Subject: Tender enquiry, transfer cylinders for parcel hubs

Good morning,

We run the state postal service's parcel hubs. Our transfer stations shift loaded trays sideways between two lanes, and the present drives wear out in the paper dust. For the next framework contract we want a rodless air cylinder with a guided load platform on the side of its barrel. We expect to call off 500 a year. Bids that meet the specification are ranked on price, and we aim at 480 euros each.

The stroke is 250 mm at up to 350 mm/s. Thrust is 1,060 N at 6 bar, and the supply can reach 8 bar. The platform faces up and carries 50 kg, roughly centred. Trays jam now and then. After a jam at full pressure the unit must carry on without a fitter re-engaging anything. Both ends of the stroke need adjustable cushioning.

The bay is 660 mm long, 140 mm wide and 110 mm high, platform included. One person lifts the unit in, so please stay below 9 kg. Halls run from -10 to 60 °C, with dust falling from above.

These interfaces stay. Our end brackets use M8 screws on a 61 mm square. Tray plates use M8 in sixteen places: columns 100 and 200 mm apart, rows 25 and 87 mm apart. Ports are G1/4, with hoses at both ends or both at one end, as the site needs. Our switches drop into a 5 mm T-slot. We provide the valves and the guards.

Guide parts that wear should last a million strokes, and be changed with the unit on its brackets and the air side closed.

We assume a normal fluid-power maker: machining, grinding, welding, sheet work, finishing and assembly in house, with outside suppliers for castings, forgings, extrusions, plastics, rubber, springs, gears and heat treatment.

Regards,
Procurement, Hub Equipment

The designer's answer:

**What the tray asks for**

A 50 mm bore at 6 bar gives 1,963 mm² × 0.6 MPa = 1,178 N. Allowing 10% for friction leaves 1,060 N. A 40 mm bore gives only 754 N before friction. At 8 bar the same sum is 1,414 N, which I take as the jam load. If friction does not help, it is 1,571 N, and each jam figure below rises by 11%.

The tray puts 500 N square on the platform. I use y across the barrel with the load face at -y (up in the bay), and z towards the slot.

**Where the load rides**

| Option | Result at the brief's limits |
|---|---|
| Magnetic coupling through a closed tube | No slot to seal, but a jam above its holding force parts piston and carriage. Someone must re-engage it. |
| Platform on top of the slider, over the slot | 78 barrel + 22 slider + 16 plate = 116 mm high. The bay has 110. |
| Platform on a separate ball rail | 78 + 24 for a small rail + 16 = 118 mm. Too high, and the rail and its ground seat cost money. |
| **Platform at right angles to the slot, on grooves in the barrel** | 97 mm high, and no bought guide. |

The last layout also turns the slot to the side, so dust does not settle on it. The 140 mm width leaves room for the slider beside the barrel, and for jaws that reach over its corners.

**A barrel that is cut open**

The barrel is 78 mm square and 520 mm long. Its bore sits 7 mm towards the slot, so the slot is 7 mm deep at its middle instead of 14. Grooves, air passages and screw cores run the full length, which suits extrusion. Hollows round the bore save about 1 kg.

The price of the slot is stiffness. I estimate that it gapes 0.4 mm at 8 bar, with 65 MPa in the wall; both need a test. The inner band therefore seats on 35° faces that run into the bore without a step, and pressure keeps its lips shut as the slot moves.

**Two bands, parted and closed**

Pressure pushes the inner band into the 8 mm slot with 0.8 MPa × 8 mm = 6.4 N per mm. That calls for a hard TPU, Shore 55 D, because a soft seal grade creeps through when warm. Between the piston seals there is no pressure, and the band dips 10.5 mm under the yoke's neck. Acetal shoes lift it back.

The outer band is 0.3 mm spring steel, held by magnet strips. It rises 7 mm through the slider on 100 mm radii. The strain is 0.15 / 100 = 0.15%, about 290 MPa, so it springs straight again. These gentle bends set much of the carriage's length, and the 660 mm bay allows it.

**From piston to platform**

Two piston halves are bonded into the yoke's tube, and their collars pass the thrust. The push leaves 47 mm off the bore's axis. The guide rings, 205 mm apart, take 1,414 × 47 / 205 = 324 N each, plus a share of the sideways offset.

The neck is 7 mm thick in an 8 mm slot. If it alone resists the blocks' 37 mm side offset, torsion is 3 × 52,300 / (69.6 × 7²) = 46 MPa at the ramp holes.

Two coupling blocks sit in notches of the platform. They pass push and pull but are free up, down and across, so piston and platform guides do not fight. If one block takes a whole jam, its 1 mm seat sees 1,414 / 11.4 mm² = 124 MPa, before any help from bolt friction.

**Guiding 50 kg on acetal**

Four greased slides run in the barrel's vees. Each carries 125 N through a 45° flank: 177 N on about 490 mm², or 0.36 MPa. Friction at 0.2 is about 140 N, more than the 118 N allowed for all friction, so the thrust needs a test with greased slides. The sum leaves 1,178 - 140 = 1,038 N even before seals, bands and the yaw that full thrust brings, so the 50 mm bore drawn here must grow before release. Its size has to be worked out from friction measured at full thrust, and the unit's size, weight and jam loads checked again. A jam also yaws the platform: 1,414 × 54 / 129 = 592 N on one slide of each jaw, about 0.85 MPa on its flanks. The tray's weight comes on top, and a jam high on the tray adds tipping, so that case needs a test.

Four set screws take up wear. With the set screws eased and its keeper screw out, a slide pulls out endways. The parked carriage leaves 255 mm for a 127 mm slide.

The platform holds about 0.6 dm³ of metal. That is 1.6 kg in aluminium and 4.7 kg in steel, which would break the 9 kg limit.

**Stopping, air and switches**

A 20 mm spigot enters a seal in each cap, with 30 mm of travel at full diameter. The tray and carriage, about 53 kg, bring 3.2 J at 350 mm/s. Stopping them against the thrust needs (1,060 + 108) N / 1,649 mm² = 0.71 MPa of trapped air on average. At 8 bar it is (1,414 + 108) / 1,649 = 0.92 MPa, above the 0.8 MPa behind the slot's figures, so gape, wall and band must be worked out for the cushion's peak pressure. A needle sets its escape, and a rubber ring is the last stop.

A passage in the barrel leads to the far chamber, so both hoses can meet at the feed cap. The unused port is plugged. The T-slot is in the back, clear of the carriage, and reads a magnet in the yoke.

**Making 500 a year**

| Pieces | Material | Process and what it asks |
|---|---|---|
| Barrel | aluminium 6063-T6 | extruded with a web across the slot, broached while round, then slit; hard anodised |
| Yoke, platform | aluminium 6063-T6 | extruded, then milled; constant section |
| Caps | aluminium 6061-T6 | milled; too few for die casting; straight drillings closed by balls |
| Piston halves | aluminium 6061-T6 | turned, trough milled |
| Coupling blocks, slider covers | aluminium 6061-T6 | milled from bar |
| Slides | acetal | milled to fit their slots |
| Shoes, ramps, wipers | acetal | moulded; draft and even walls |
| Bearing strips | acetal | extruded, cut |
| Seal band | TPU | extruded, lips skived |
| Cover band, pressure strips, clamp plates | stainless spring steel 301 | cut flat |
| Needles; cap screws | brass C360; free-cutting steel | turned |
| Clamp housings; wedges | PA6-GF30; mild steel | moulded; sawn |
| Dampers | NBR | die-cut |

Seals, guide rings, O-rings, magnets, pins and standard screws are bought. There is no cable on the unit; the buyer's switches bring their own leads.

**Putting it together**

1. Glue in the magnet strips. Build the yoke and piston, slide them into the barrel, and thread the seal band through.
2. Lay one pressure strip in the platform and put it over the barrel. Push in the slides and the second strip, then bolt on the coupling blocks.
3. Screw on the fitted caps. The cap screws carry M8 threads in their heads, so brackets go on without opening the joint.
4. Lay in the clamp plates, then fit the cover band, wipers and clamps. Draw the band taut, set the guide and cushions, and test for leaks.

**Check against the brief**

| Target | Verdict |
|---|---|
| 250 mm stroke | met; 520 - 2 × (121 + 14) = 250 mm between pistons and dampers |
| 1,060 N at 6 bar | missed by the sum with a 50 mm bore, test still due; the 10% allowance must cover seals, bands and slides, and the slides alone could take 140 N before any yaw |
| 350 mm/s, cushioned ends | to be tested |
| 50 kg | met for strength; 0.36 MPa on the slides when centred, and 707 N / 490 mm² = 1.4 MPa if one took it all, against some 40 MPa for acetal at 60 °C |
| 8 bar supply | to be tested; slot gape and band |
| Carry on after a jam | to be tested for strength; the coupling is positive, so there is nothing to re-engage |
| 660 × 140 × 110 mm | to be checked with the larger bore; 592 × 124.5 × 97 mm with 50 mm, coupling washers included |
| Under 9 kg | to be checked with the larger bore; under 8 kg by estimate with 50 mm |
| -10 to 60 °C, dust | to be tested |
| Brackets, tray holes, ports, T-slot | sizes met: M8 on 61 mm; M8 in columns 100 and 200 mm, rows 25 and 87 mm apart; G1/4; 5.2 mm slot mouth; switching to be tested |
| Hoses at one or both ends | met; the plug changes place |
| Guide parts changed in place | met for the slides, and for the bearing strips with a slider cover and wiper off (233 mm long, 267 mm free), if the bay's sides are open to 2, 3 and 4 mm keys; missed for the piston's guide rings, which need the air side opened |
| A million strokes | to be tested |
| 480 euros | not costed; served by plain slides, extrusions and few moulds |
| 500 a year | not shown; the processes suit it, but machine hours must be worked out |

Limits and open points:

- The carriage has no brake and is free when the air is off; the buyer must say whether it has to be held.
- The platform stops 5 mm from the cap and the wiper 3 mm, so the buyer's guard must cover that gap.
- Tray screws may enter 18 mm at most, or they touch the barrel.
- A tray that overhangs the platform passes 19 mm above the port faces, so fittings there must be low.
- The yoke's magnet is 11 mm from the T-slot, so switching needs a trial with the buyer's switches.

Question to the buyer: the piston's guide rings sit inside the bore, so reaching them always opens the air side. If they last the million strokes, may they be changed on the bench?

The miss stands until the buyer agrees and the rings pass that test.

design.py (build123d, millimetres) builds the pieces and their assembly, and ends with product, the parts list, where each made piece names the folder of its shop programs. Its other words: bodies: what moves as one, the first standing still; joins: how the copies of a body hold; joints: a tree, each at 0 in the pose drawn; flexible: thin and springy; stops: copies that meet at the end of a range; order: each copy with the way it comes from, and how far; show: about six seconds of the product at work; stands: false if it is held, hung or bolted down; mounted: what a wall, door or bench holds; bends: pressed aside as the other moves; in_place: wound, tied or threaded where it sits; carries: the load of its use; yearly: how many are made in a year; spec: the ratings, loads, sizes and flows of such a product; drives: what moves each axis; tools: tool points with their payload; tolerances: datums, sizes and fits that matter, by piece. Part 1 of 2:

FILE: design.py
"""Rodless air cylinder, 50 mm bore, with a sliding load platform on its side."""

from math import atan, cos, radians, sin, sqrt, tan

from build123d import *


# Cylinder: x along the barrel; y and z from the middle of its square
BORE = 50
STROKE = 250
POSE = 6
SIDE = 78
HALF = SIDE / 2
CORNER = 5
BORE_Z = 7  # the bore lies high, so that the slot is short
EDGE, SMALL_EDGE = 0.5, 0.3  # broken edges and lead-ins
DRILL_POINT = 118
TAP_RUN = 3  # pitches by which a core hole is deeper than its thread
PITCH = {4: 0.7, 5: 0.8, 6: 1, 8: 1.25}
CORE = {4: 3.3, 5: 4.2, 6: 5, 8: 6.8}
CLEAR = {5: 5.5, 6: 6.6, 8: 9}
REAM_UNDER = 0.03  # holes that grip a pin or a ball
REAM_STOCK = 0.2  # by which a hole is drilled smaller before it is reamed

# Caps: x from the face that lies on the barrel
CAP_L = 36
CAP_SCREW_AT = 30.5
CAP_SCREW, CAP_SCREW_L, CAP_SCREW_THREAD = 8, 25, 19
SLEEVE_D, SLEEVE_L, SLEEVE_KEY, SLEEVE_SOCKET, SOCKET_PLAY = 13, 24, 8, 4, 0.05  # the cap screw's head
MOUNT_TAPPED, MOUNT_DRILLED = 16, 18.5  # M8 in that head takes a foot or flange: the mounting thread of ISO 15552 for this bore
CAP_HEAD_D, CAP_HEAD_DEPTH = SLEEVE_D + 1, SLEEVE_L + 0.5
PLUG_D, PLUG_L, PLUG_LEAD = BORE - 0.15, 12, 1.5
PLUG_RING, PLUG_CORD = 44.5, 3  # O-ring 44.5 x 3
PLUG_GROOVE_D, PLUG_GROOVE_W, PLUG_GROOVE_AT = 45, 3.6, 5
DAMPER_D, DAMPER_BORE, DAMPER_T, DAMPER_STEP = 48, 40, 4, 2
WELL_D, WELL_DEPTH = 23, 31  # takes the cushion spigot
CUSHION_GROOVE_D, CUSHION_GROOVE_W, CUSHION_GROOVE_AT = 28, 7, 6  # for a 20 x 28 cushion seal
GALLERY_D, GALLERY_X, GALLERY_W = 36, 12, 18  # joins the end cap's low port to its well
PORT_D, PORT_PITCH, PORT_CORE, PORT_THREAD = 13.16, 1.337, 11.8, 13  # G1/4, ISO 228
PORT_SEAT_D, PORT_SEAT_DEPTH = 20, 1.5  # the spot face of ISO 1179-1
PORT_PLUG_L, PORT_PLUG_KEY, PORT_PLUG_SOCKET = 10, 7, 5  # DIN 906
FEED_PORTS = [(24, 12.5, 30), (12, -14, 27)]  # x, z, depth: to the near chamber, to the transfer passage
END_PORTS = [(18, -14, 40)]
TRANSFER_D, TRANSFER_Y, TRANSFER_Z = 12, 19.5, -21.5  # carries air to the far cap
TRANSFER_RING, TRANSFER_CORD = 13, 1.5  # O-ring 13 x 1.5
TRANSFER_SEAT_D, TRANSFER_SEAT_DEPTH = 16.2, 1.15
TRANSFER_DRILL, TRANSFER_PAST = 10, 5  # the cap's drilling, which ends so far past its port's axis
CHANNEL_W, CHANNEL_Z = 20.5, 29.5  # the bands' way out through the cap
CHANNEL_RUN_OUT = 2  # onto the plug
LAND_W, LAND_Z = 8, 31.65  # carries the seal band's hollow underside
ANCHOR, ANCHOR_L, ANCHOR_X, ANCHOR_DEPTH = 4, 16, 6, 7  # a dowel in the land, which stands through both bands

# Cushion needle: upright in the cap, under the clamp's corner hole
NEEDLE_X, NEEDLE_Y = 6, -16
NEEDLE_THREAD, NEEDLE_PITCH, NEEDLE_TAPPED = 8, 1, 12.5  # M8 x 1
NEEDLE_CORE_DEPTH = 14.5
NEEDLE_BORE, NEEDLE_BORE_DEPTH = 6.5, 25.5
SEAT_D, SEAT_DEPTH = 4, 34
NEEDLE_SUNK = 1
NEEDLE_HEAD_L, NEEDLE_LAND_D, NEEDLE_LAND_END = 8, 6.4, 20.5
NEEDLE_STEM_D, NEEDLE_STEM_END, NEEDLE_TIP_D, NEEDLE_L = 4.6, 22, 2.5, 28
NEEDLE_RING, NEEDLE_CORD = 4, 1.5  # O-ring 4 x 1.5
NEEDLE_GROOVE_D, NEEDLE_GROOVE_W, NEEDLE_GROOVE_AT = 4.1, 2, 17.7
NEEDLE_SLOT_W, NEEDLE_SLOT_DEPTH = 1.2, 1.6
BLEED_D, BLEED_Z = 3, 15.5  # from the chamber to the needle
BALL_D, BALL_SUNK, BALL_SEAT = 6, 4, 8  # closes the drilling that leads away from the needle
RETURN_D, RETURN_Z = 5.8, 6

# Piston: x from the carriage's middle
PISTON_END = 121
PISTON_D, PISTON_NOSE_D, PISTON_COLLAR_D, PISTON_WAIST_D = 49, 48, 44, 28
PISTON_START, PISTON_WAIST = 8, (45, 92)
TENON_PLAY = 0.05  # in the yoke's bored tube; retaining compound fills it
PISTON_HOLLOW_D, PISTON_HOLLOW_END = 18, 112
TROUGH_W, TROUGH_Z, TROUGH_END, TROUGH_CORNER = 22, 11, 96, 5  # the seal band's way, clear of its lips; z from the bore's axis
SHOE, SHOE_W, SHOE_WALL, SHOE_RIB, SHOE_CORNER = (41, 95.8), 12, 2, 1.2, 1.5
SHOE_CROWN, SHOE_PLAY = 24, 0.1  # a little rounder than the band's underside, and so far below it
PEG_D, PEG_TIGHT, PEG_L, PEGS = 3, 0.08, 3, (53, 83)
SEAL_GROOVE_D, SEAL_GROOVE = 40, (110, 117.5)  # for a 50 x 40 x 7 lip seal
SEAL_L, LIP_PRELOAD, SEAT_PRELOAD = 7, 0.3, 0.8  # by which a sliding and a seated lip stand proud
GUIDE_RING_BORE, GUIDE_RING, GUIDE_RING_GAP = 47, (97.5, 107.5), 2  # for a 50 x 47 x 10 guide ring
PISTON_PIN, PISTON_PIN_L, PISTON_PIN_X = 6, 45, 24  # tight in the piston; it only clocks and secures it, for the collar takes the thrust
PISTON_PIN_HOLE = 6.2  # in the yoke
SPIGOT_D, SPIGOT_L, SPIGOT_NOSE_D, SPIGOT_NOSE_L = 20, 40, 17, 4
SPIGOT_HOLLOW_D, SPIGOT_HOLLOW_L = 14, 35

# Barrel
BARREL_L = STROKE + 2 * (PISTON_END + PLUG_L + DAMPER_T - DAMPER_STEP)
BARREL_TAPPED = 17
BORE_LEAD = 0.8
VEE_AT, VEE_W, VEE_DEPTH = 26.5, 10, 4.6
FLUTE_Z, FLUTE_W, FLUTE_DEPTH = 12.5, 10, 3.5
SENSOR_Z, SENSOR_MOUTH, SENSOR_DEPTH = -6.5, 10, 6
SENSOR_W, SENSOR_LIP, SENSOR_CORNER = 12, 1.5, 2
SWITCH_MOUTH, SWITCH_W, SWITCH_LIP, SWITCH_DEPTH = 5.2, 6.5, 1.3, 4.8  # the 5 mm T-slot of drop-in cylinder switches, in the back
SOLE_VOID = [(-17.5, -35.5), (17.5, -35.5), (9, -21.5), (-9, -21.5)]
FLANK_VOID = [(29.5, -15), (29, -24), (33.5, -24), (37, -20.5), (37, -15)]
SHOULDER_VOID = [(26, 17), (33, 20), (33, 24.5), (26, 24.5)]
CROWN_VOID = [(11, 37), (11, 32.5), (17.5, 29), (24, 21.5), (24, 33.5), (20.5, 37)]
VOID_CORNER = 1.5
SLOT_W, BARB, BARB_Z = 8, 0.4, 35
BAND_SEAT_W, BAND_SEAT_ANGLE = 20, 35  # the seal band's seat runs out into the bore without a step
BAND_SEAT_Z = BORE_Z + sqrt(BORE**2 - BAND_SEAT_W**2) / 2
RECESS_W, RECESS_DEPTH = 20, 0.8
STRIP_W, STRIP_T, STRIP_Y = 3, 1.5, 7.5  # magnet strips

# Bands: each bend is (x where it leaves the middle level, x where it reaches the barrel, rise, radius)
BAND_W, RIB_TOP, RIB_PLAY = 19.7, 36.5, 0.15
RIB_GROOVE_W, RIB_GROOVE_Z = 3, 34
LIP_Z = BORE_Z + sqrt(BORE**2 - BAND_W**2) / 2
SEAL_BEND = (47, 90, -10.5, 50)
SEAL_BAND_L = BARREL_L + 2 * (CAP_L - 1)
COVER_W, COVER_T = 19, 0.3
COVER_HOLE = ANCHOR + 1  # leaves room to draw the band taut
COVER_Z = HALF - RECESS_DEPTH
COVER_BEND = (50, 104, 7, 100)
COVER_BAND_L = BARREL_L + 2 * (CAP_L - 4)
BAND_PLAY = 0.2

# Yoke and slider
SLIDER_L, SLIDER_W, SLIDER_Z, SLIDER_TOP = 235, 36, 41, 61
SLIDER_GROOVE_W, SLIDER_GROOVE_DEPTH = 10, 0.8
SLIDER_VOID = (0, 54.2, 13, 7.4)  # y, z, width, height
SLIDER_HOLE, SLIDER_HOLE_Y, SLIDER_TAPPED = 5, 11.5, 7
TUNNEL_W, TUNNEL_Z, TUNNEL_H, TUNNEL_CORNER = 21, 45, 3.5, 6.5
NECK_T, NECK_L, NECK_ROOT = 7, 80, 2
TUBE_D, TUBE_BORE = 47, 36  # bored H7
RIB_WAY_W, RIB_WAY_Z = 11, 27  # lets the seal band's rib through the tube
PISTON_MAGNET, PISTON_MAGNET_SUNK = (10, 3), 0.6  # in the tube's back, 11 mm from the T-slot
DOVETAIL_Y, DOVETAIL_MOUTH, DOVETAIL_W, DOVETAIL_DEPTH = 14, 2.8, 4, 2.2  # holds a bearing strip
BEARING_W, BEARING_PLAY, BEARING_END_PLAY = 6, 0.25, 1.6  # room for the profiles' scatter, and for the acetal to grow when hot
KNOB_D, KNOB_IN, KNOB_Z = 6, 2.2, 36  # holds a ramp to the neck
RAMP_T, RAMP_WEB, RAMP_RIM, RAMP_HEEL, RAMP_TIP = 6, 2.4, 2, 40.5, 92
LID_T, LID_Z = 10, 46
LID_SCREW, LID_SCREW_L, LID_SCREW_Y, LID_SCREW_Z = 5, 12, 11.5, 55
LID_HEAD_D, LID_HEAD_DEPTH, LID_TAPPED = 10, 5.3, 9.5
WIPER_T, WIPER_TOP, WIPER_Z, WIPER_L = 1.5, 59.4, 39.4, 14.5
WIPER_EDGE, WIPER_PRELOAD, WIPER_TAPER = 1, 0.3, 0.2
TONGUE_W = 18.8

# Platform
PLATFORM_L, PLATFORM_H, FACE_EDGE = 260, 123, 2
FACE_Y, BACK_Y, HOLLOW_Y, JAW_Y, JAW_Z = -58, -42, -45, -20, 42
LOAD_HOLE, LOAD_COLUMNS, LOAD_ROWS = 8, (-100, -50, 50, 100), (-43.5, -12.5, 12.5, 43.5)
LOAD_DEPTH = 17.5  # through the wall
STEP_Z, STEP_W, STEP_DEPTH = 28, 16, 1.2
LINE_W, LINE_DEPTH = 1.2, 0.4
HOLLOW = (4.5, 8, 17, 20)  # z at which the back wall's hollow begins, lies flat and ends
ARCH_FOOT, ARCH_START, ARCH_Z, ARCH_R, ARCH_END = 35, 38, 44, 4, -35
SLIDE_SLOT_W, SLIDE_W, SLIDE_L, SLIDE_BACK, SLIDE_TIP = 8, 7.95, 127, 8, 3.9
SLIDE_PLAY = 0.07  # across the vee's flank, 0.05 square to it
SLIDE_LEAD = 1
GREASE_POCKETS, GREASE_PITCH, GREASE_W, GREASE_DEPTH = 4, 36, 3, 2  # across the vee
GREASE_HOLE = 2  # with the keeper screw out, a needle nozzle fills the first pocket, and the vee's root leads on to the others
KEEPER, KEEPER_L = 4, 16  # a set screw that stands in a hole of each slide; without it the slide pulls out endways
KEEPER_X, KEEPER_MOUTH, KEEPER_SUNK = 120, 6.5, 4
SLIDE_HOLE_IN, SLIDE_HOLE, SLIDE_HOLE_DEPTH = 8, 4.3, 7
PRESSURE_L, PRESSURE_W, PRESSURE_T, PRESSURE_LIFT, PRESSURE_CORNER = 250, 7.6, 2, 0.5, 3
ADJUSTER, ADJUSTER_L, ADJUSTER_MOUTH = 6, 12, 8
MAGNET, MAGNET_GAP = (8, 8), 2
GLUE_PLAY = 0.1
BLOCK_X, BLOCK_W, BLOCK_Z, BLOCK_H, BLOCK_FRONT = 70, 16, 46.3, 15, -54.5
BLOCK_PLAY, BLOCK_SEAT = 0.06, 1
BLOCK_RELIEF_Y, BLOCK_RELIEF_Z = -33, 49.6  # clears the pressure strip
NOTCH_Z = 45.3
BOLT, BOLT_L, BOLT_Z, BOLT_HEAD_D, BOLT_HEAD_DEPTH = 6, 75, 54, 11, 8
WASHER_D, WASHER_T = 18, 1.6

# Band clamp: x as on the cap, z from the cap's top
CLAMP_W, CLAMP_H, CLAMP_WALL, CLAMP_DRAFT, INNER_DRAFT = 48, 15.5, 2.2, 2, 1
CLAMP_SCREW, CLAMP_SCREW_L, CLAMP_SCREW_X, CLAMP_SCREW_Y = 5, 20, 20, 17
CLAMP_HEAD_D, CLAMP_HEAD_DEPTH, CLAMP_BOSS_D, CLAMP_TAPPED = 9.5, 5.2, 13, 12
WINDOW_X, WINDOW_L, WINDOW_W = 16, 12, 14
ARCH_W, ARCH_DEPTH, NOTCH_W, GRUB_Z = 7, 2, 4.4, 8.5
ACCESS_D, ACCESS_BOSS_D, BOSS_FOOT = 5.5, 9, 2
PRESS_X, PRESS_SCREW, PRESS_SCREW_L, PRESS_BOSS_D = 27.5, 5, 10, 10
LUG_W, LUG_DEPTH = 19, 2  # hangs into the cap's channel
INSERT_D, INSERT_L = 6, 7
GRUB, GRUB_L = 4, 10
NUT_X, NUT_FLATS, NUT_T, NUT_BLOCK = 5.5, 7, 3.2, (10.7, 12)
WEDGE_X, WEDGE_L, WEDGE_W, WEDGE_H, WEDGE_ANGLE = 11.5, 6, 20, 12, 10
PLATE_X, PLATE_L, PLATE_W, PLATE_T, PLATE_CORNER = 10, 23.5, 25, 2, 2.5
LEDGE_PLAY, LEDGE_CORNER = 0.3, 2  # the plate's seat, on both sides of the cap's channel

AXIS_Z = PLATFORM_H / 2
BOTH = (1, -1)
CAP_SCREWS = [(y * CAP_SCREW_AT, z * CAP_SCREW_AT) for y in BOTH for z in BOTH]
ANCHORS = [end * (BARREL_L / 2 + ANCHOR_X) for end in BOTH]
SLIDE_SEAT = HALF + SLIDE_BACK
JAW_FLOOR = SLIDE_SEAT + PRESSURE_T
WEDGE_Z = COVER_T - RECESS_DEPTH
FROM_BASE = (Align.CENTER, Align.CENTER, Align.MIN)
X, Y, Z = Vector(1, 0, 0), Vector(0, 1, 0), Vector(0, 0, 1)
FEED_RETURN = (Vector(NEEDLE_X, -HALF, RETURN_Z), Y, HALF - WELL_D / 2 + 2)  # from the back into the well
END_RETURN = (Vector(NEEDLE_X, NEEDLE_Y, -HALF), Z, HALF + RETURN_Z - 1)  # from below, through the transfer drilling


def along(at, way):
    """The place whose z axis points along way."""
    return Location(Plane(at, z_dir=way))


def hole(at, way, d, depth, point=True, mouth=0):
    """Cuts a hole from at along way, with the drill's point or a flat floor, and a countersink of diameter mouth."""
    with Locations(along(at, way)):
        Cylinder(d / 2, depth, align=FROM_BASE, mode=Mode.SUBTRACT)
        if mouth:
            Cone(mouth / 2, d / 2, (mouth - d) / 2, align=FROM_BASE, mode=Mode.SUBTRACT)
        if point:
            with Locations((0, 0, depth)):
                Cone(d / 2, 0, d / 2 / tan(radians(DRILL_POINT / 2)), align=FROM_BASE, mode=Mode.SUBTRACT)


def tapped(at, way, d, depth):
    """Cuts a blind metric thread, its core hole and its lead-in."""
    hole(at, way, CORE[d], depth + TAP_RUN * PITCH[d])
    hole(at, way, d, depth, point=False, mouth=d + EDGE)


def both_halves(half):
    """The corners of a section that is symmetric in y."""
    return half + [(-y, z) for y, z in reversed(half)]


def bend_points(bend, level, lift=0):
    """Where a band's two arcs begin and end, from the middle outward, on a face that lies lift above level; and their radii."""
    inner, outer, rise, radius = bend
    slope = atan(-rise / (outer - inner))
    turn = -1 if rise > 0 else 1
    run = radius * tan(abs(slope) / 2)
    first, second = radius - turn * lift, radius + turn * lift
    a, d = (inner - run, level + rise + lift), (outer + run, level + lift)
    b = (a[0] + first * sin(abs(slope)), a[1] + turn * first * (1 - cos(slope)))
    c = (d[0] - second * sin(abs(slope)), d[1] - turn * second * (1 - cos(slope)))
    return (a, b, c, d), (-turn * first, turn * second)


def band_line(bend, level, length, lift=0):
    """The run of a band through the carriage, in the xz plane."""
    points, (first, second) = bend_points(bend, level, lift)
    with BuildLine(Plane.XZ) as run:
        for side in BOTH:
            a, b, c, d = [(POSE + side * x, z) for x, z in points]
            Line((POSE, a[1]), a)
            RadiusArc(a, b, side * first)
            Line(b, c)
            RadiusArc(c, d, side * second)
            Line(d, (side * length / 2, d[1]))
    return run.wire()


def on_seat(y):
    """The point of the seal band's seat at y."""
    return y, BAND_SEAT_Z + (BAND_SEAT_W / 2 - y) * tan(radians(BAND_SEAT_ANGLE))


def barrel_section():
    with BuildSketch() as section:
        RectangleRounded(SIDE, SIDE, CORNER)
        with Locations((0, BORE_Z)):
            Circle(BORE / 2, mode=Mode.SUBTRACT)
        # Slot, with the seats of both bands
        wall = [(BAND_SEAT_W / 2, BORE_Z), on_seat(BAND_SEAT_W / 2), on_seat(SLOT_W / 2), (SLOT_W / 2, BARB_Z), (SLOT_W / 2 + BARB, BARB_Z + BARB),
                (SLOT_W / 2 + BARB, COVER_Z), (RECESS_W / 2, COVER_Z), (RECESS_W / 2, HALF)]
        Polygon(*both_halves(wall), align=None, mode=Mode.SUBTRACT)
        with Locations(*[(side * STRIP_Y, COVER_Z - STRIP_T / 2) for side in BOTH]):
            Rectangle(STRIP_W + GLUE_PLAY, STRIP_T, mode=Mode.SUBTRACT)
        # Two guide grooves in each face
        root = VEE_W / 2 - VEE_DEPTH
        with PolarLocations(HALF, 4), Locations((0, VEE_AT), (0, -VEE_AT)):
            Polygon((0, -VEE_W / 2), (0, VEE_W / 2), (-VEE_DEPTH, root), (-VEE_DEPTH, -root), align=None, mode=Mode.SUBTRACT)
        with Locations((-HALF, FLUTE_Z)):
            RectangleRounded(2 * FLUTE_DEPTH, FLUTE_W, EDGE, mode=Mode.SUBTRACT)
        with Locations((HALF, FLUTE_Z)):
            Rectangle(SWITCH_DEPTH + SWITCH_LIP, SWITCH_MOUTH, mode=Mode.SUBTRACT)
        with Locations((HALF - (SWITCH_DEPTH + SWITCH_LIP) / 2, FLUTE_Z)):
            RectangleRounded(SWITCH_DEPTH - SWITCH_LIP, SWITCH_W, EDGE, mode=Mode.SUBTRACT)
        for side in BOTH:
            with Locations((side * HALF, SENSOR_Z)):
                Rectangle(SENSOR_DEPTH + SENSOR_LIP, SENSOR_MOUTH, mode=Mode.SUBTRACT)
            with Locations((side * (HALF - (SENSOR_DEPTH + SENSOR_LIP) / 2), SENSOR_Z)):
                RectangleRounded(SENSOR_DEPTH - SENSOR_LIP, SENSOR_W, SENSOR_CORNER, mode=Mode.SUBTRACT)
            with Locations((side * TRANSFER_Y, TRANSFER_Z)):
                Circle(TRANSFER_D / 2, mode=Mode.SUBTRACT)
        # The voids leave a truss round the bore: at 8 bar the slot gapes about 0.4 mm, and the wall bears 65 MPa
        pairs = [[(side * y, z) for y, z in corners][::side] for corners in (FLANK_VOID, SHOULDER_VOID, CROWN_VOID) for side in BOTH]
        for corners in (SOLE_VOID, *pairs):
            with BuildSketch(mode=Mode.SUBTRACT) as void:
                Polygon(*corners, align=None)
                fillet(void.vertices(), VOID_CORNER)
        with Locations(*CAP_SCREWS):
            Circle(CORE[CAP_SCREW] / 2, mode=Mode.SUBTRACT)
    return section.sketch


def make_barrel():
    with BuildPart() as barrel:
        extrude(Plane.YZ * barrel_section(), BARREL_L / 2, both=True)
        for end in BOTH:
            hole((end * BARREL_L / 2, 0, BORE_Z), -end * X, BORE - 1, BORE_LEAD, point=False, mouth=BORE + 2 * BORE_LEAD)
            for y, z in CAP_SCREWS:
                hole((end * BARREL_L / 2, y, z), -end * X, CAP_SCREW, BARREL_TAPPED, point=False, mouth=CAP_SCREW + EDGE)
    return barrel.part


def plug_outline():
    """The plug's outside as (x, radius), from its tip to the cap."""
    shoulder, r = DAMPER_STEP - PLUG_L, PLUG_D / 2
    return [(-PLUG_L, DAMPER_BORE / 2 - 0.3), (0.3 - PLUG_L, DAMPER_BORE / 2), (shoulder, DAMPER_BORE / 2),
            (shoulder, r - PLUG_LEAD * tan(radians(20))), (shoulder + PLUG_LEAD, r), (0, r)]


def cap_body(front, ports):
    """What both caps have in common; front is the sign of y on the side of the ports."""
    with BuildPart() as cap:
        with BuildSketch(Plane.YZ):
            RectangleRounded(SIDE, SIDE, CORNER)
        extrude(amount=CAP_L)
        chamfer(cap.faces().filter_by(Axis.X).edges(), EDGE)
        # Plug, with the grooves of its O-ring and of the cushion seal
        with BuildSketch(Plane.XY.offset(BORE_Z)):
            Polygon((0, 0), *reversed(plug_outline()), (-PLUG_L, 0), align=None)
            with Locations((-PLUG_GROOVE_AT, PLUG_GROOVE_D / 2)):
                Rectangle(PLUG_GROOVE_W, PLUG_CORD, align=(Align.CENTER, Align.MIN), mode=Mode.SUBTRACT)
        revolve(axis=Axis((0, 0, BORE_Z), X))
        hole((-PLUG_L, 0, BORE_Z), X, WELL_D, PLUG_L + WELL_DEPTH, point=False, mouth=WELL_D + 2 * EDGE)
        hole((-CUSHION_GROOVE_AT - CUSHION_GROOVE_W / 2, 0, BORE_Z), X, CUSHION_GROOVE_D, CUSHION_GROOVE_W, point=False)
        for y, z in CAP_SCREWS:
            hole((CAP_L, y, z), -X, CAP_HEAD_D, CAP_HEAD_DEPTH, point=False)
            hole((CAP_L, y, z), -X, CLEAR[CAP_SCREW], CAP_L, point=False)
        # Channel for the bands, the clamp plate's ledges, the anchor pin's hole and the clamp's threads
        for floor, width, places in ((LAND_Z, CHANNEL_W, [0]), (CHANNEL_Z, (CHANNEL_W - LAND_W) / 2, [side * (CHANNEL_W + LAND_W) / 4 for side in BOTH])):
            with BuildSketch(Plane.XY.offset(floor)), Locations(*[(CAP_L - CHANNEL_RUN_OUT, y) for y in places]):
                RectangleRounded(2 * CAP_L, width, CHANNEL_RUN_OUT)
            extrude(amount=HALF - floor, mode=Mode.SUBTRACT)
        with BuildSketch(Plane.XY.offset(COVER_Z - PLATE_T)), Locations((PLATE_X + PLATE_L / 2, 0)):
            RectangleRounded(PLATE_L + LEDGE_PLAY, PLATE_W + LEDGE_PLAY, LEDGE_CORNER)
        extrude(amount=PLATE_T + RECESS_DEPTH, mode=Mode.SUBTRACT)
        hole((ANCHOR_X, 0, LAND_Z), -Z, ANCHOR - REAM_STOCK, ANCHOR_DEPTH + 1)
        hole((ANCHOR_X, 0, LAND_Z), -Z, ANCHOR - REAM_UNDER, ANCHOR_DEPTH, point=False, mouth=ANCHOR + EDGE)
        for side in BOTH:
            tapped((CLAMP_SCREW_X, side * CLAMP_SCREW_Y, HALF), -Z, CLAMP_SCREW, CLAMP_TAPPED)
        # Needle bore, seat and bleed hole
        top = (NEEDLE_X, NEEDLE_Y, HALF)
        hole(top, -Z, SEAT_D, SEAT_DEPTH)
        hole(top, -Z, NEEDLE_BORE, NEEDLE_BORE_DEPTH)
        hole(top, -Z, NEEDLE_THREAD - NEEDLE_PITCH, NEEDLE_CORE_DEPTH)
        hole(top, -Z, NEEDLE_THREAD, NEEDLE_TAPPED, point=False, mouth=NEEDLE_THREAD + EDGE)
        hole((-PLUG_L, NEEDLE_Y, BLEED_Z), X, BLEED_D, PLUG_L + NEEDLE_X)
        # Ports G1/4
        for x, z, depth in ports:
            at = (x, front * HALF, z)
            hole(at, -front * Y, PORT_CORE, depth)
            hole((x, front * (HALF - PORT_SEAT_DEPTH), z), -front * Y, PORT_D, PORT_THREAD, point=False, mouth=PORT_D + EDGE)
            hole(at, -front * Y, PORT_SEAT_D, PORT_SEAT_DEPTH, point=False, mouth=PORT_SEAT_D + SMALL_EDGE)
        # Drilling from the low port to the barrel's transfer passage
        at = (0, front * TRANSFER_Y, TRANSFER_Z)
        hole(at, X, TRANSFER_DRILL, ports[-1][0] + TRANSFER_PAST)
        hole(at, X, TRANSFER_SEAT_D, TRANSFER_SEAT_DEPTH, point=False)
    return cap.part


def return_drilling(at, way, depth):
    hole(at, way, RETURN_D, depth)
    hole(at, way, BALL_D - REAM_UNDER, BALL_SEAT, point=False, mouth=BALL_D + 2 * EDGE)


def make_feed_cap():
    with BuildPart() as cap:
        add(cap_body(1, FEED_PORTS))
        return_drilling(*FEED_RETURN)
    return cap.part


def make_end_cap():
    with BuildPart() as cap:
        add(cap_body(-1, END_PORTS))
        return_drilling(*END_RETURN)
        hole((GALLERY_X, 0, BORE_Z), X, GALLERY_D, GALLERY_W, point=False)
    return cap.part


def cap_screw_outline():
    """The cap screw's outside as (z, radius), from its tip to the top of its head; z = 0 bears on the cap."""
    shank, head = CAP_SCREW / 2, SLEEVE_D / 2
    return [(-CAP_SCREW_L, shank - 1), (1 - CAP_SCREW_L, shank), (0, shank), (0, head), (SLEEVE_L - EDGE, head), (SLEEVE_L, head - EDGE)]


def make_cap_screw():
    """Holds the cap; the thread in its head mounts the cylinder, so that the joint stays shut."""
    with BuildPart() as screw:
        with BuildSketch(Plane.XZ):
            Polygon((0, -CAP_SCREW_L), *[(r, z) for z, r in cap_screw_outline()], (0, SLEEVE_L), align=None)
        revolve(axis=Axis.Z)
        hole((0, 0, SLEEVE_L), -Z, CORE[CAP_SCREW], MOUNT_DRILLED)
        hole((0, 0, SLEEVE_L), -Z, CAP_SCREW, MOUNT_TAPPED, point=False)
        with BuildSketch(Plane.XY.offset(SLEEVE_L)):
            RegularPolygon(SLEEVE_KEY / 2 + SOCKET_PLAY, 6, major_radius=False)
        extrude(amount=-SLEEVE_SOCKET, mode=Mode.SUBTRACT)
    return screw.part


def needle_outline():
    """The needle's outside as (z, radius), from its tip to its top at z = 0."""
    head, land, stem = NEEDLE_THREAD / 2, NEEDLE_LAND_D / 2, NEEDLE_STEM_D / 2
    return [(-NEEDLE_L, NEEDLE_TIP_D / 2), (-NEEDLE_STEM_END, stem), (-NEEDLE_LAND_END, stem), (-NEEDLE_LAND_END, land - 0.3),
            (EDGE - NEEDLE_LAND_END, land), (-NEEDLE_HEAD_L, land), (head - land - NEEDLE_HEAD_L, head), (0, head)]


def make_cushion_needle():
    with BuildPart() as needle:
        with BuildSketch(Plane.XZ):
            Polygon((0, -NEEDLE_L), *[(r, z) for z, r in needle_outline()], (0, 0), align=None)
            with Locations((NEEDLE_GROOVE_D / 2, -NEEDLE_GROOVE_AT)):
                Rectangle(NEEDLE_CORD, NEEDLE_GROOVE_W, align=(Align.MIN, Align.CENTER), mode=Mode.SUBTRACT)
        revolve(axis=Axis.Z)
        Box(2 * NEEDLE_THREAD, NEEDLE_SLOT_W, 2 * NEEDLE_SLOT_DEPTH, mode=Mode.SUBTRACT)
    return needle.part


def make_damper():
    with BuildPart() as damper:
        with BuildSketch():
            Circle(DAMPER_D / 2)
            Circle(DAMPER_BORE / 2, mode=Mode.SUBTRACT)
        extrude(amount=DAMPER_T)
    return damper.part


def piston_outline():
    """The piston half's outside as (x, radius), from its tenon to the tip of its cushion spigot, without the waist and the grooves."""
    tenon, collar, head, nose, spigot = (d / 2 for d in (TUBE_BORE - TENON_PLAY, PISTON_COLLAR_D, PISTON_D, PISTON_NOSE_D, SPIGOT_D))
    tip = PISTON_END + SPIGOT_L
    return [(PISTON_START, tenon - 1), (PISTON_START + 1, tenon), (NECK_L / 2, tenon), (NECK_L / 2, collar), (PISTON_WAIST[1], collar), (PISTON_WAIST[1], head),
            (SEAL_GROOVE[1] - 1, head), (SEAL_GROOVE[1] - 1, nose), (PISTON_END - PLUG_LEAD, nose), (PISTON_END, nose - EDGE),
            (PISTON_END, spigot), (tip - SPIGOT_NOSE_L, spigot), (tip, SPIGOT_NOSE_D / 2)]


def make_piston_half():
    """Air presses its collar on the yoke's tube. Bonded there, it has no play, so the guide rings take the thrust's moment: 325 N each at 8 bar."""
    with BuildPart() as piston:
        with BuildSketch():
            Polygon((PISTON_END + SPIGOT_L, 0), *reversed(piston_outline()), (PISTON_START, 0), align=None)
            for d, (start, end) in ((SEAL_GROOVE_D, SEAL_GROOVE), (GUIDE_RING_BORE, GUIDE_RING), (PISTON_WAIST_D, PISTON_WAIST)):
                with Locations((start, d / 2)):
                    Rectangle(end - start, BORE / 2, align=(Align.MIN, Align.MIN), mode=Mode.SUBTRACT)
        revolve(axis=Axis.X)
        with BuildSketch(Plane.XY.offset(TROUGH_Z)):
            RectangleRounded(2 * TROUGH_END, TROUGH_W, TROUGH_CORNER)
        extrude(amount=BORE / 2, mode=Mode.SUBTRACT)
        hole((PISTON_START, 0, 0), X, PISTON_HOLLOW_D, PISTON_HOLLOW_END - PISTON_START)
        hole((PISTON_END + SPIGOT_L, 0, 0), -X, SPIGOT_HOLLOW_D, SPIGOT_HOLLOW_L)
        hole((PISTON_PIN_X, -TUBE_BORE / 2, 0), Y, PISTON_PIN - REAM_UNDER, TUBE_BORE, point=False, mouth=PISTON_PIN + 2 * EDGE)
        for x in PEGS:
            hole((x, 0, TROUGH_Z), -Z, PEG_D, PEG_L, mouth=PEG_D + EDGE)
    return piston.part


def shoe_body(wall=0):
    """The band shoe's outside, or the room that lies wall inside it: a drafted block, crowned and bent to the seal band's underside."""
    (a, b, c, d), (first, second) = bend_points(SEAL_BEND, LIP_Z - BORE_Z, BORE_Z + BORE / 2 - LIP_Z - SHOE_PLAY - wall)
    height = BORE / 2 - TROUGH_Z + 1
    with BuildPart() as body:
        with BuildLine(Plane.XZ) as run:
            Line((0, a[1]), a)
            RadiusArc(a, b, first)
            Line(b, c)
            RadiusArc(c, d, second)
            Line(d, (PISTON_END, d[1]))
        with BuildSketch(Plane.YZ), Locations((0, a[1])):
            Circle(SHOE_CROWN, align=(Align.CENTER, Align.MAX))
            Rectangle(TROUGH_W, height, align=(Align.CENTER, Align.MAX), mode=Mode.INTERSECT)
        sweep(path=run.wire())
        with BuildSketch(Plane.XY.offset(TROUGH_Z)), Locations((sum(SHOE) / 2, 0)):
            RectangleRounded(SHOE[1] - SHOE[0] - 2 * wall, SHOE_W - 2 * wall, SHOE_CORNER)
        extrude(amount=height, taper=INNER_DRAFT, mode=Mode.INTERSECT)
        walls = body.faces().filter_by(lambda face: abs(face.normal_at().Z) < 0.1)
        fillet(walls.edges().filter_by(lambda edge: edge.bounding_box().min.Z > TROUGH_Z + EDGE), EDGE)
    return body.part


def make_band_shoe():
    """Carries the seal band by its thick middle, with the lips hanging free, and presses its barbs home ahead of the guide ring."""
    height, lean = BORE / 2 - TROUGH_Z, tan(radians(INNER_DRAFT))
    peg = (PEG_D + PEG_TIGHT) / 2
    with BuildPart() as room:
        add(shoe_body(SHOE_WALL))
        with BuildSketch(Plane.XY.offset(TROUGH_Z)), Locations(*[(x, 0) for x in PEGS]):
            Rectangle(SHOE_RIB, SHOE_W)
        extrude(amount=height, taper=-INNER_DRAFT, mode=Mode.SUBTRACT)
        with Locations(*[(x, 0, TROUGH_Z) for x in PEGS]):
            Cone(peg, peg + lean * height, height, align=FROM_BASE, mode=Mode.SUBTRACT)
    with BuildPart() as shoe:
        add(shoe_body())
        add(room.part, mode=Mode.SUBTRACT)
        with Locations(*[(x, 0, TROUGH_Z - PEG_L) for x in PEGS]):
            Cylinder(peg, PEG_L, align=FROM_BASE)
        chamfer(shoe.edges().group_by(Axis.Z)[0], SMALL_EDGE)
    return shoe.part


def dovetail(play=0):
    """Half of the groove that holds a bearing strip, or with play of the strip's head, as (y, z) from the middle of its mouth."""
    return [(DOVETAIL_MOUTH / 2 - play, 0), (DOVETAIL_W / 2 - play, DOVETAIL_DEPTH)]


def yoke_section(bore=TUBE_BORE):
    with BuildSketch() as section:
        with Locations((0, (SLIDER_Z + SLIDER_TOP) / 2)):
            RectangleRounded(SLIDER_W, SLIDER_TOP - SLIDER_Z, EDGE)
        with Locations((0, BORE_Z)):
            Circle(TUBE_D / 2)
            Rectangle(NECK_T, SLIDER_Z - BORE_Z, align=(Align.CENTER, Align.MIN))
        fillet(section.vertices().filter_by(lambda v: abs(abs(v.X) - NECK_T / 2) < 0.01), NECK_ROOT)
        with Locations((0, BORE_Z)):
            Circle(bore / 2, mode=Mode.SUBTRACT)
            RectangleRounded(RIB_WAY_W, RIB_WAY_Z - BORE_Z, EDGE, align=(Align.CENTER, Align.MIN), mode=Mode.SUBTRACT)
        with Locations(*[(side * DOVETAIL_Y, SLIDER_Z) for side in BOTH]):
            Polygon(*both_halves(dovetail()), align=None, mode=Mode.SUBTRACT)
        with Locations((0, TUNNEL_Z + TUNNEL_H / 2)):
            RectangleRounded(TUNNEL_W, TUNNEL_H, EDGE, mode=Mode.SUBTRACT)
        with Locations(SLIDER_VOID[:2]):
            RectangleRounded(*SLIDER_VOID[2:], 1.5, mode=Mode.SUBTRACT)
        with Locations((0, SLIDER_TOP)):
            RectangleRounded(SLIDER_GROOVE_W, 2 * SLIDER_GROOVE_DEPTH, EDGE, mode=Mode.SUBTRACT)
    return section.sketch


def make_yoke():
    with BuildPart() as yoke:
        extrude(Plane.YZ * yoke_section(), SLIDER_L / 2, both=True)
        for end in BOTH:
            # Tube and neck stay in the middle only, and the tunnel opens downward beyond them
            with BuildSketch(Plane.XY.offset(SLIDER_Z)), Locations((end * (NECK_L + SLIDER_L) / 2, 0)):
                Rectangle(SLIDER_L, SIDE)
            extrude(amount=-SIDE, mode=Mode.SUBTRACT)
            with BuildSketch(Plane.XY.offset(SLIDER_Z)), Locations((end * (NECK_L + SLIDER_L) / 2, 0)):
                RectangleRounded(SLIDER_L, TUNNEL_W, TUNNEL_CORNER)
            extrude(amount=TUNNEL_Z - SLIDER_Z + 1, mode=Mode.SUBTRACT)
            hole((end * (NECK_L / 2 - KNOB_IN), -HALF, KNOB_Z), Y, KNOB_D, SIDE)
            hole((end * NECK_L / 2, 0, BORE_Z), -end * X, TUBE_BORE - 1, EDGE, point=False, mouth=TUBE_BORE + 2 * EDGE)
            hole((end * PISTON_PIN_X, -HALF, BORE_Z), Y, PISTON_PIN_HOLE, SIDE)
            # Seat and bolt hole of a coupling block
            with Locations((end * BLOCK_X, -SLIDER_W / 2, (SLIDER_Z + SLIDER_TOP) / 2)):
                Box(BLOCK_W + GLUE_PLAY, 2 * BLOCK_SEAT, SLIDER_TOP - SLIDER_Z, mode=Mode.SUBTRACT)
            hole((end * BLOCK_X, -HALF, BOLT_Z), Y, CLEAR[BOLT], SIDE)
            for side in BOTH:
                tapped((end * SLIDER_L / 2, side * LID_SCREW_Y, LID_SCREW_Z), -end * X, LID_SCREW, LID_TAPPED)
        for x in LOAD_COLUMNS:
            for side in BOTH:
                tapped((x, side * SLIDER_HOLE_Y, SLIDER_TOP), -Z, SLIDER_HOLE, SLIDER_TAPPED)
        hole((0, TUBE_D / 2, BORE_Z), -Y, PISTON_MAGNET[0] + GLUE_PLAY, PISTON_MAGNET_SUNK + PISTON_MAGNET[1], point=False)
    return yoke.part


def bearing_strip_section():
    """A foot that lies on the barrel, and a head in the slider's dovetail; z is from the barrel's top."""
    foot = SLIDER_Z - HALF - BEARING_PLAY
    with BuildSketch() as section:
        RectangleRounded(BEARING_W, foot, SMALL_EDGE, align=(Align.CENTER, Align.MIN))
        with Locations((0, foot)):
            Polygon(*both_halves(dovetail(BEARING_PLAY)), align=None)
    return section.sketch


def make_bearing_strip():
    """Shuts the gap under the slider's side, and stops the yoke's roll before its neck meets the slot. The wipers keep it in."""
    with BuildPart() as strip:
        extrude(Plane.YZ * bearing_strip_section(), (SLIDER_L - BEARING_END_PLAY) / 2, both=True)
    return strip.part


def make_band_ramp():
    """Rides in the slot ahead of the neck: its back lifts the cover band, its belly pushes the seal band down."""
    (a, b, c, _), (below, _) = bend_points(SEAL_BEND, LIP_Z, RIB_TOP - LIP_Z + BAND_PLAY)
    (e, f, g, _), (above, _) = bend_points(COVER_BEND, COVER_Z, -BAND_PLAY)
    root = NECK_L / 2
    tip_low = (RAMP_TIP, b[1] + (RAMP_TIP - b[0]) * (c[1] - b[1]) / (c[0] - b[0]))
    tip_high = (RAMP_TIP, f[1] + (RAMP_TIP - f[0]) * (g[1] - f[1]) / (g[0] - f[0]))
    with BuildPart() as ramp:
        with BuildSketch(Plane.XZ) as side:
            with BuildLine():
                RadiusArc(a, b, below)
                Polyline(b, tip_low, tip_high, f)
                RadiusArc(e, f, above)
                Polyline(e, (e[0], RAMP_HEEL), (root, RAMP_HEEL), (root, a[1]), a)
            make_face()
            fillet(side.vertices().group_by(Axis.X)[-1], 0.8)
            with Locations((root - KNOB_IN, KNOB_Z)):
                Circle(KNOB_D / 2 + 0.04)
                Circle(KNOB_D / 2 - RAMP_RIM + 0.3, mode=Mode.SUBTRACT)
        extrude(amount=RAMP_T / 2, both=True)
        # A pocket in each flank keeps the walls even
        with BuildSketch(Plane.XZ.offset(RAMP_WEB / 2)) as pocket:
            Polygon((root, a[1]), (SEAL_BEND[0], a[1]), tip_low, tip_high, (COVER_BEND[0], e[1]), (e[0] + 1, e[1]), (root, RAMP_HEEL - 2), align=None)
            offset(amount=-RAMP_RIM)
            fillet(pocket.vertices(), 0.8)
        flank = extrude(amount=RAMP_T, mode=Mode.SUBTRACT)
        mirror(flank, Plane.XZ, mode=Mode.SUBTRACT)
        fillet(ramp.edges().filter_by(lambda edge: abs(abs(edge.center().Y) - RAMP_WEB / 2) < 0.01), 0.6)
    return ramp.part


def make_slider_cover():
    with BuildPart() as cover:
        with Locations((LID_T / 2, 0, (LID_Z + SLIDER_TOP) / 2)):
            Box(LID_T, SLIDER_W, SLIDER_TOP - LID_Z)
        chamfer(cover.edges().group_by(Axis.X)[-1], SMALL_EDGE)
        with Locations((0, 0, WIPER_TOP + BAND_PLAY)):  # rebate for the wiper
            Box(2 * WIPER_T, SLIDER_W, SLIDER_TOP - LID_Z, align=(Align.CENTER, Align.CENTER, Align.MAX), mode=Mode.SUBTRACT)
        for side in BOTH:
            at = (LID_T, side * LID_SCREW_Y, LID_SCREW_Z)
            hole(at, -X, LID_HEAD_D, LID_HEAD_DEPTH, point=False)
            hole(at, -X, CLEAR[LID_SCREW], LID_T)
    return cover.part


def blade_sections():
    """Half of the wiper's blade as (y, z), at its root and at its edge."""
    side, tongue, edge = SLIDER_W / 2, TONGUE_W / 2, HALF - WIPER_PRELOAD
    root = [(tongue, WIPER_Z - SMALL_EDGE), (tongue, WIPER_Z), (side, WIPER_Z), (side, WIPER_Z + WIPER_T)]
    tip = [(tongue, COVER_Z + COVER_T - WIPER_PRELOAD), (tongue, edge), (side, edge), (side, edge + WIPER_EDGE)]
    return root, [(y - WIPER_TAPER, z) for y, z in tip]


def make_wiper():
    """Its blade slopes down, and is sprung 0.3 mm, about 5 N, on barrel and cover band; only the square front edge touches. Drawn as moulded."""
    with BuildPart() as wiper:
        for x, half in zip((0, WIPER_L), blade_sections()):
            with BuildSketch(Plane.YZ.offset(x)):
                Polygon(*both_halves(half), align=None)
        loft(ruled=True)
        with BuildSketch(Plane.YZ):
            with Locations((0, (WIPER_Z + WIPER_TOP) / 2)):
                Rectangle(SLIDER_W, WIPER_TOP - WIPER_Z)
            with Locations(*[(side * LID_SCREW_Y, LID_SCREW_Z) for side in BOTH]):
                Circle(CLEAR[LID_SCREW] / 2, mode=Mode.SUBTRACT)
        extrude(amount=WIPER_T)
    return wiper.part


def platform_section():
    foot = (ARCH_FOOT, ARCH_START)
    with BuildSketch() as section:
        with BuildLine():
            Polyline((HOLLOW_Y, ARCH_Z), (HOLLOW_Y, foot[1]), (BACK_Y, foot[0]), (BACK_Y, HOLLOW[3]), (HOLLOW_Y, HOLLOW[2]), (HOLLOW_Y, HOLLOW[1]),
                     (BACK_Y, HOLLOW[0]), (BACK_Y, 0), (FACE_Y, 0), (FACE_Y, PLATFORM_H / 2), (JAW_Y, PLATFORM_H / 2), (JAW_Y, JAW_Z), (ARCH_END, JAW_Z))
            arch = CenterArc((HOLLOW_Y + ARCH_R, ARCH_Z), ARCH_R, 180, -150)
            Line(arch @ 1, (ARCH_END, JAW_Z))
        make_face()
        fillet(section.vertices().filter_by(lambda v: v.X >= HOLLOW_Y - 0.01 and 0 < v.Y < ARCH_Z and v.X <= ARCH_END + 0.01), 2)
        fillet(section.vertices().group_by(Axis.Y)[-1], EDGE)
        # The slide's slot in the jaw, and the empty slot in the back wall
        with Locations((-VEE_AT, JAW_FLOOR)):
            Rectangle(SLIDE_SLOT_W, JAW_FLOOR - HALF, align=(Align.CENTER, Align.MAX), mode=Mode.SUBTRACT)
        with Locations((-SLIDE_SEAT, VEE_AT)):
            Rectangle(SLIDE_BACK, SLIDE_SLOT_W, align=(Align.MIN, Align.CENTER), mode=Mode.SUBTRACT)
        with Locations((FACE_Y, STEP_Z)):
            Rectangle(2 * STEP_DEPTH, STEP_W, mode=Mode.SUBTRACT)
        mirror(about=Plane.XZ)
        with Locations((-VEE_AT, JAW_FLOOR)):  # the upper strip has room to be set
            Rectangle(SLIDE_SLOT_W, 2 * PRESSURE_LIFT, mode=Mode.SUBTRACT)
        # Centre lines along the load face
        with Locations(*[(FACE_Y, z) for z in (0, *LOAD_ROWS)], *[(FACE_Y + STEP_DEPTH, side * STEP_Z) for side in BOTH]):
            Polygon((0, -LINE_W / 2), (LINE_DEPTH, 0), (0, LINE_W / 2), align=None, mode=Mode.SUBTRACT)
    return section.sketch


def make_platform():
    with BuildPart() as platform:
        extrude(Plane.YZ * platform_section(), PLATFORM_L / 2, both=True)
        for x in LOAD_COLUMNS:
            for z in LOAD_ROWS:
                hole((x, FACE_Y, z), Y, LOAD_HOLE, LOAD_DEPTH, point=False, mouth=LOAD_HOLE + 2 * EDGE)
            hole((x, -VEE_AT, PLATFORM_H / 2), -Z, ADJUSTER, PLATFORM_H / 2 - JAW_Z, point=False, mouth=ADJUSTER_MOUTH)
        for end in BOTH:
            with BuildSketch(), Locations((end * PLATFORM_L / 2, FACE_Y)):  # chamfer on the load face's end
                RegularPolygon(FACE_EDGE, 4)
            extrude(amount=PLATFORM_H / 2, both=True, mode=Mode.SUBTRACT)
            # Notch for a coupling block, with its lead-in
            with BuildSketch(Plane.XZ):
                with Locations((end * BLOCK_X, NOTCH_Z)):
                    Rectangle(BLOCK_W, PLATFORM_H / 2, align=(Align.CENTER, Align.MIN))
                with Locations(*[(end * BLOCK_X + side * BLOCK_W / 2, PLATFORM_H / 2) for side in BOTH]):
                    RegularPolygon(EDGE, 4)
            extrude(amount=-FACE_Y, mode=Mode.SUBTRACT)
            for side in BOTH:
                at = (end * KEEPER_X, -VEE_AT, side * PLATFORM_H / 2)
                hole(at, -side * Z, KEEPER, PLATFORM_H / 2 - JAW_Z, point=False)
                hole(at, -side * Z, KEEPER_MOUTH, KEEPER_SUNK)
        hole((0, -HALF, SENSOR_Z), -Y, MAGNET[0] + GLUE_PLAY, MAGNET_GAP + MAGNET[1], point=False)
    return platform.part


def slide_outline():
    """The slide's section, with z from the barrel's face."""
    flank = VEE_W / 2 - SLIDE_PLAY
    return both_halves([(flank - SLIDE_TIP, -SLIDE_TIP), (SLIDE_W / 2, SLIDE_W / 2 - flank), (SLIDE_W / 2, SLIDE_BACK)])


def make_slide():
    """Its square outer end scrapes the vee."""
    inner = SLIDE_HOLE_IN - SLIDE_L
    with BuildPart() as slide:
        with BuildSketch(Plane.YZ.offset(SLIDE_HOLE_IN)):
            Polygon(*slide_outline(), align=None)
        extrude(amount=-SLIDE_L)
        # Lead-ins: all round the inner end, and on the outer end's back for the pressure strip
        with BuildSketch(), Locations(*[(inner, side * SLIDE_W / 2) for side in BOTH]):
            RegularPolygon(SLIDE_LEAD, 4)
        extrude(amount=SLIDE_BACK, both=True, mode=Mode.SUBTRACT)
        with BuildSketch(Plane.XZ), Locations((inner, -SLIDE_TIP), (inner, SLIDE_BACK), (SLIDE_HOLE_IN, SLIDE_BACK)):
            RegularPolygon(SLIDE_LEAD, 4)
        extrude(amount=SLIDE_W, both=True, mode=Mode.SUBTRACT)
        with Locations(*[(-k * GREASE_PITCH, 0, -SLIDE_TIP) for k in range(GREASE_POCKETS)]):
            Box(GREASE_W, SLIDE_W, 2 * GREASE_DEPTH, mode=Mode.SUBTRACT)
        hole((0, 0, SLIDE_BACK), -Z, SLIDE_HOLE, SLIDE_HOLE_DEPTH)
        hole((0, 0, SLIDE_BACK), -Z, GREASE_HOLE, SLIDE_BACK + SLIDE_TIP)
    return slide.part


def make_pressure_strip():
    with BuildPart() as strip:
        with BuildSketch():
            RectangleRounded(PRESSURE_L, PRESSURE_W, PRESSURE_CORNER)
            with Locations(*[(end * KEEPER_X, 0) for end in BOTH]):
                Circle(SLIDE_HOLE / 2, mode=Mode.SUBTRACT)
        extrude(amount=PRESSURE_T)
    return strip.part


def make_coupling_block():
    back = BLOCK_SEAT - SLIDER_W / 2
    with BuildPart() as block:
        with BuildSketch(Plane.XZ.offset(-back)), Locations((0, BLOCK_Z + BLOCK_H / 2)):
            Rectangle(BLOCK_W - BLOCK_PLAY, BLOCK_H)
        extrude(amount=back - BLOCK_FRONT)
        chamfer(block.edges().group_by(Axis.Y)[0], SMALL_EDGE)
        with Locations((0, BLOCK_RELIEF_Y, BLOCK_RELIEF_Z)):
            Box(BLOCK_W, back - BLOCK_RELIEF_Y, BLOCK_H, align=(Align.CENTER, Align.MIN, Align.MAX), mode=Mode.SUBTRACT)
        hole((0, BLOCK_FRONT, BOLT_Z), Y, BOLT_HEAD_D, BOLT_HEAD_DEPTH, point=False)
        hole((0, BLOCK_FRONT, BOLT_Z), Y, CLEAR[BOLT], back - BLOCK_FRONT)
    return block.part


def clamp_skin():
    """The outside of the clamp housing, with the pockets of its screw heads."""
    with BuildPart() as skin:
        with BuildSketch(), Locations((CAP_L / 2, 0)):
            Rectangle(CAP_L, CLAMP_W)
        extrude(amount=CLAMP_H, taper=CLAMP_DRAFT)
        fillet(skin.edges().group_by(Axis.Z)[1] + skin.edges().group_by(Axis.Z)[2], 0.4)
        with BuildSketch(Plane.XY.offset(CLAMP_H - CLAMP_HEAD_DEPTH)), Locations(*[(CLAMP_SCREW_X, side * CLAMP_SCREW_Y) for side in BOTH]):
            Circle(CLAMP_HEAD_D / 2)
        extrude(amount=CLAMP_HEAD_DEPTH, taper=-INNER_DRAFT, mode=Mode.SUBTRACT)
    return skin.part

def clamp_room():
    """The hollow under the clamp housing, between its bosses."""
    roof, lean = CLAMP_H - CLAMP_WALL, tan(radians(INNER_DRAFT))
    with BuildPart() as room:
        with BuildSketch(), Locations((CAP_L / 2, 0)):
            RectangleRounded(CAP_L - 2 * CLAMP_WALL, CLAMP_W - 2 * CLAMP_WALL, 1.5)
        extrude(amount=roof, taper=CLAMP_DRAFT)
        fillet(room.edges().group_by(Axis.Z)[-1], 0.8)
        for x, y, d, foot in ((CLAMP_SCREW_X, CLAMP_SCREW_Y, CLAMP_BOSS_D, 0), (CLAMP_SCREW_X, -CLAMP_SCREW_Y, CLAMP_BOSS_D, 0),
                              (NEEDLE_X, NEEDLE_Y, ACCESS_BOSS_D, BOSS_FOOT), (PRESS_X, 0, PRESS_BOSS_D, BOSS_FOOT)):
            with Locations((x, y, foot)):
                Cone(d / 2, d / 2 + lean * CLAMP_H, CLAMP_H, align=FROM_BASE, mode=Mode.SUBTRACT)
        # Webs that tie the two small bosses to the walls, and the block that holds the nut
        for x, y, length, width, foot in ((NEEDLE_X, (NEEDLE_Y - CLAMP_W / 2) / 2, 2 * CLAMP_WALL, CLAMP_W / 2 + NEEDLE_Y, BOSS_FOOT),
                                          (CAP_L - CLAMP_WALL, 0, 2 * CLAMP_WALL + 1, 2 * CLAMP_WALL, BOSS_FOOT), (NUT_BLOCK[0] / 2, 0, *NUT_BLOCK, 0)):
            with BuildSketch(Plane.XY.offset(foot)), Locations((x, y)):
                Rectangle(length, width)
            extrude(amount=CLAMP_H, taper=-INNER_DRAFT, mode=Mode.SUBTRACT)
        # Sloping roof that the wedge runs under
        fall = tan(radians(WEDGE_ANGLE))
        start, end = NUT_BLOCK[0] - 1, WINDOW_X + WINDOW_L / 2 + CLAMP_WALL
        low = [(x, WEDGE_Z + WEDGE_H - (x - WEDGE_X) * fall) for x in (start, end)]
        with BuildSketch(Plane.XZ):
            Polygon(*low, (end + 1, CLAMP_H), (start - 1, CLAMP_H), align=None)
        ramp = extrude(amount=CLAMP_W, both=True, mode=Mode.PRIVATE)
        with BuildSketch():
            Rectangle(2 * CAP_L, WEDGE_W + 1)
        add(ramp & extrude(amount=CLAMP_H, taper=-INNER_DRAFT, mode=Mode.PRIVATE), mode=Mode.SUBTRACT)
    return room.part


def make_clamp_housing():
    lean = tan(radians(INNER_DRAFT))
    with BuildPart() as housing:
        add(clamp_skin())
        add(clamp_room(), mode=Mode.SUBTRACT)
        with BuildSketch(), Locations((CAP_L - CLAMP_WALL / 2, 0)):
            Rectangle(CLAMP_WALL, LUG_W)
        extrude(amount=-LUG_DEPTH, taper=CLAMP_DRAFT)
        with BuildSketch(Plane.XY.offset(CLAMP_H)), Locations((WINDOW_X, 0)):
            RectangleRounded(WINDOW_L, WINDOW_W, EDGE)
        extrude(amount=-CLAMP_H, taper=-INNER_DRAFT, mode=Mode.SUBTRACT)
        for x, y, d in ((CLAMP_SCREW_X, CLAMP_SCREW_Y, CLEAR[CLAMP_SCREW]), (CLAMP_SCREW_X, -CLAMP_SCREW_Y, CLEAR[CLAMP_SCREW]),
                        (NEEDLE_X, NEEDLE_Y, ACCESS_D), (PRESS_X, 0, PRESS_SCREW + 0.2)):
            with Locations((x, y)):
                Cone(d / 2 + lean * CLAMP_H, d / 2, CLAMP_H, align=FROM_BASE, mode=Mode.SUBTRACT)
        hole((PRESS_X, 0, BOSS_FOOT), Z, INSERT_D, INSERT_L, point=False)
        # Arch and notch for the wedge's screw, and the pocket of its nut
        for width, depth in ((ARCH_W, ARCH_DEPTH), (NOTCH_W, WEDGE_X)):
            with BuildSketch(Plane((depth, 0, 0), Y, (1, 0, lean))):
                with Locations((0, GRUB_Z)):
                    Circle(width / 2)
                Trapezoid(width + 2 * lean * GRUB_Z, GRUB_Z, 90 - INNER_DRAFT, align=(Align.CENTER, Align.MIN))
            extrude(amount=depth, dir=-X, mode=Mode.SUBTRACT)
        with BuildSketch(), Locations((NUT_X + NUT_T / 2, 0)):  # it narrows until it grips the nut's flats
            Rectangle(NUT_T + 0.22, NUT_FLATS + 0.13)
        extrude(amount=GRUB_Z + 0.6 * NUT_FLATS, taper=0.6, mode=Mode.SUBTRACT)
    return housing.part


def make_clamp_wedge():
    """Driven outward under the housing's sloping roof, it draws the cover band taut and pinches it on the clamp plate."""
    with BuildPart() as wedge:
        with BuildSketch(Plane.XZ):
            Polygon((0, 0), (WEDGE_L, 0), (WEDGE_L, WEDGE_H - WEDGE_L * tan(radians(WEDGE_ANGLE))), (0, WEDGE_H), align=None)
        extrude(amount=WEDGE_W / 2, both=True)
    return wedge.part


def make_clamp_plate():
    """Seated on the cap's ledges, it squeezes the seal band's rib by 0.3 mm and no more, and is the anvil on which the cover band is locked."""
    with BuildPart() as plate:
        with BuildSketch():
            RectangleRounded(PLATE_L, PLATE_W, PLATE_CORNER)
        extrude(amount=PLATE_T)
    return plate.part


def seal_band_section():
    """Two lips that continue the bore and feather out to 0.04 mm on their seats, and a split rib whose barbs hold in the slot.
    When the slot gapes, pressure keeps the lips on the seats, so no groove opens beside them."""
    rib, barb = SLOT_W / 2 - RIB_PLAY, SLOT_W / 2 + BARB
    with BuildSketch() as section:
        with BuildLine():
            RadiusArc((0, BORE_Z + BORE / 2), (BAND_W / 2, LIP_Z), BORE / 2)
            Polyline((BAND_W / 2, LIP_Z), on_seat(BAND_W / 2), on_seat(rib), (rib, BARB_Z - RIB_PLAY), (barb, BARB_Z + BARB), (barb - 2 * BARB, RIB_TOP),
                     (RIB_GROOVE_W / 2, RIB_TOP), (RIB_GROOVE_W / 2, RIB_GROOVE_Z), (0, RIB_GROOVE_Z), (0, BORE_Z + BORE / 2))
        make_face()
        mirror(about=Plane.YZ)
    return section.sketch


def anchor_holes(d):
    """Cuts a band's holes for the anchor pins."""
    for x in ANCHORS:
        hole((x, 0, HALF), -Z, d, HALF - CHANNEL_Z, point=False)


def make_seal_band():
    with BuildPart() as band:
        sweep(Plane.YZ.offset(-SEAL_BAND_L / 2) * seal_band_section(), band_line(SEAL_BEND, LIP_Z, SEAL_BAND_L))
        anchor_holes(ANCHOR)
    return band.part


def make_cover_band():
    with BuildPart() as band:
        with BuildSketch(Plane.YZ.offset(-COVER_BAND_L / 2)), Locations((0, COVER_Z + COVER_T / 2)):
            Rectangle(COVER_W, COVER_T)
        sweep(path=band_line(COVER_BEND, COVER_Z, COVER_BAND_L))
        anchor_holes(COVER_HOLE)
    return band.part


# Bought parts
def socket(top, flats, depth):
    with Locations((0, 0, top)):
        for angle in (0, 60, 120):
            Box(flats, flats / sqrt(3), 2 * depth, rotation=(0, 0, angle), mode=Mode.SUBTRACT)


def make_socket_screw(d, length):
    head, flats = {5: (8.5, 4), 6: (10, 5)}[d]
    with BuildPart() as screw:
        Cylinder(head / 2, d, align=FROM_BASE)
        chamfer(screw.edges().sort_by(Axis.Z)[-1], d / 12)
        Cylinder(d / 2, length, align=(Align.CENTER, Align.CENTER, Align.MAX))
        chamfer(screw.edges().sort_by(Axis.Z)[0], EDGE)
        socket(d, flats, 0.55 * d)
    return screw.part


def make_set_screw(d, length):
    with BuildPart() as screw:
        Cylinder(d / 2, length, align=(Align.CENTER, Align.CENTER, Align.MAX))
        chamfer(screw.edges().sort_by(Axis.Z)[0], EDGE)
        socket(0, d / 2, 0.7 * d)
    return screw.part


def make_nut(d, flats, height, collar=0):
    """A hexagon nut; collar is the height of a lock nut's nylon ring."""
    with BuildPart() as nut:
        with BuildSketch():
            RegularPolygon(flats / 2, 6, major_radius=False)
            Circle(d / 2, mode=Mode.SUBTRACT)
        extrude(amount=height)
        if collar:
            with Locations((0, 0, height)):
                Cone(0.47 * flats, 0.4 * flats, collar, align=FROM_BASE)
                Cylinder(d / 2, collar, align=FROM_BASE, mode=Mode.SUBTRACT)
    return nut.part


def make_ring(d, bore, height):
    with BuildPart() as ring:
        with BuildSketch():
            Circle(d / 2)
            Circle(bore / 2, mode=Mode.SUBTRACT)
        extrude(amount=height)
    return ring.part


def make_pin(d, length, lead):
    with BuildPart() as pin:
        Cylinder(d / 2, length, align=FROM_BASE)
        chamfer(pin.edges().filter_by(GeomType.CIRCLE), lead)
    return pin.part


def make_o_ring(bore, cord):
    with BuildPart() as ring:
        Torus((bore + cord) / 2, cord / 2)
    return ring.part


def make_ball():
    with BuildPart() as ball:
        Sphere(BALL_D / 2)
    return ball.part
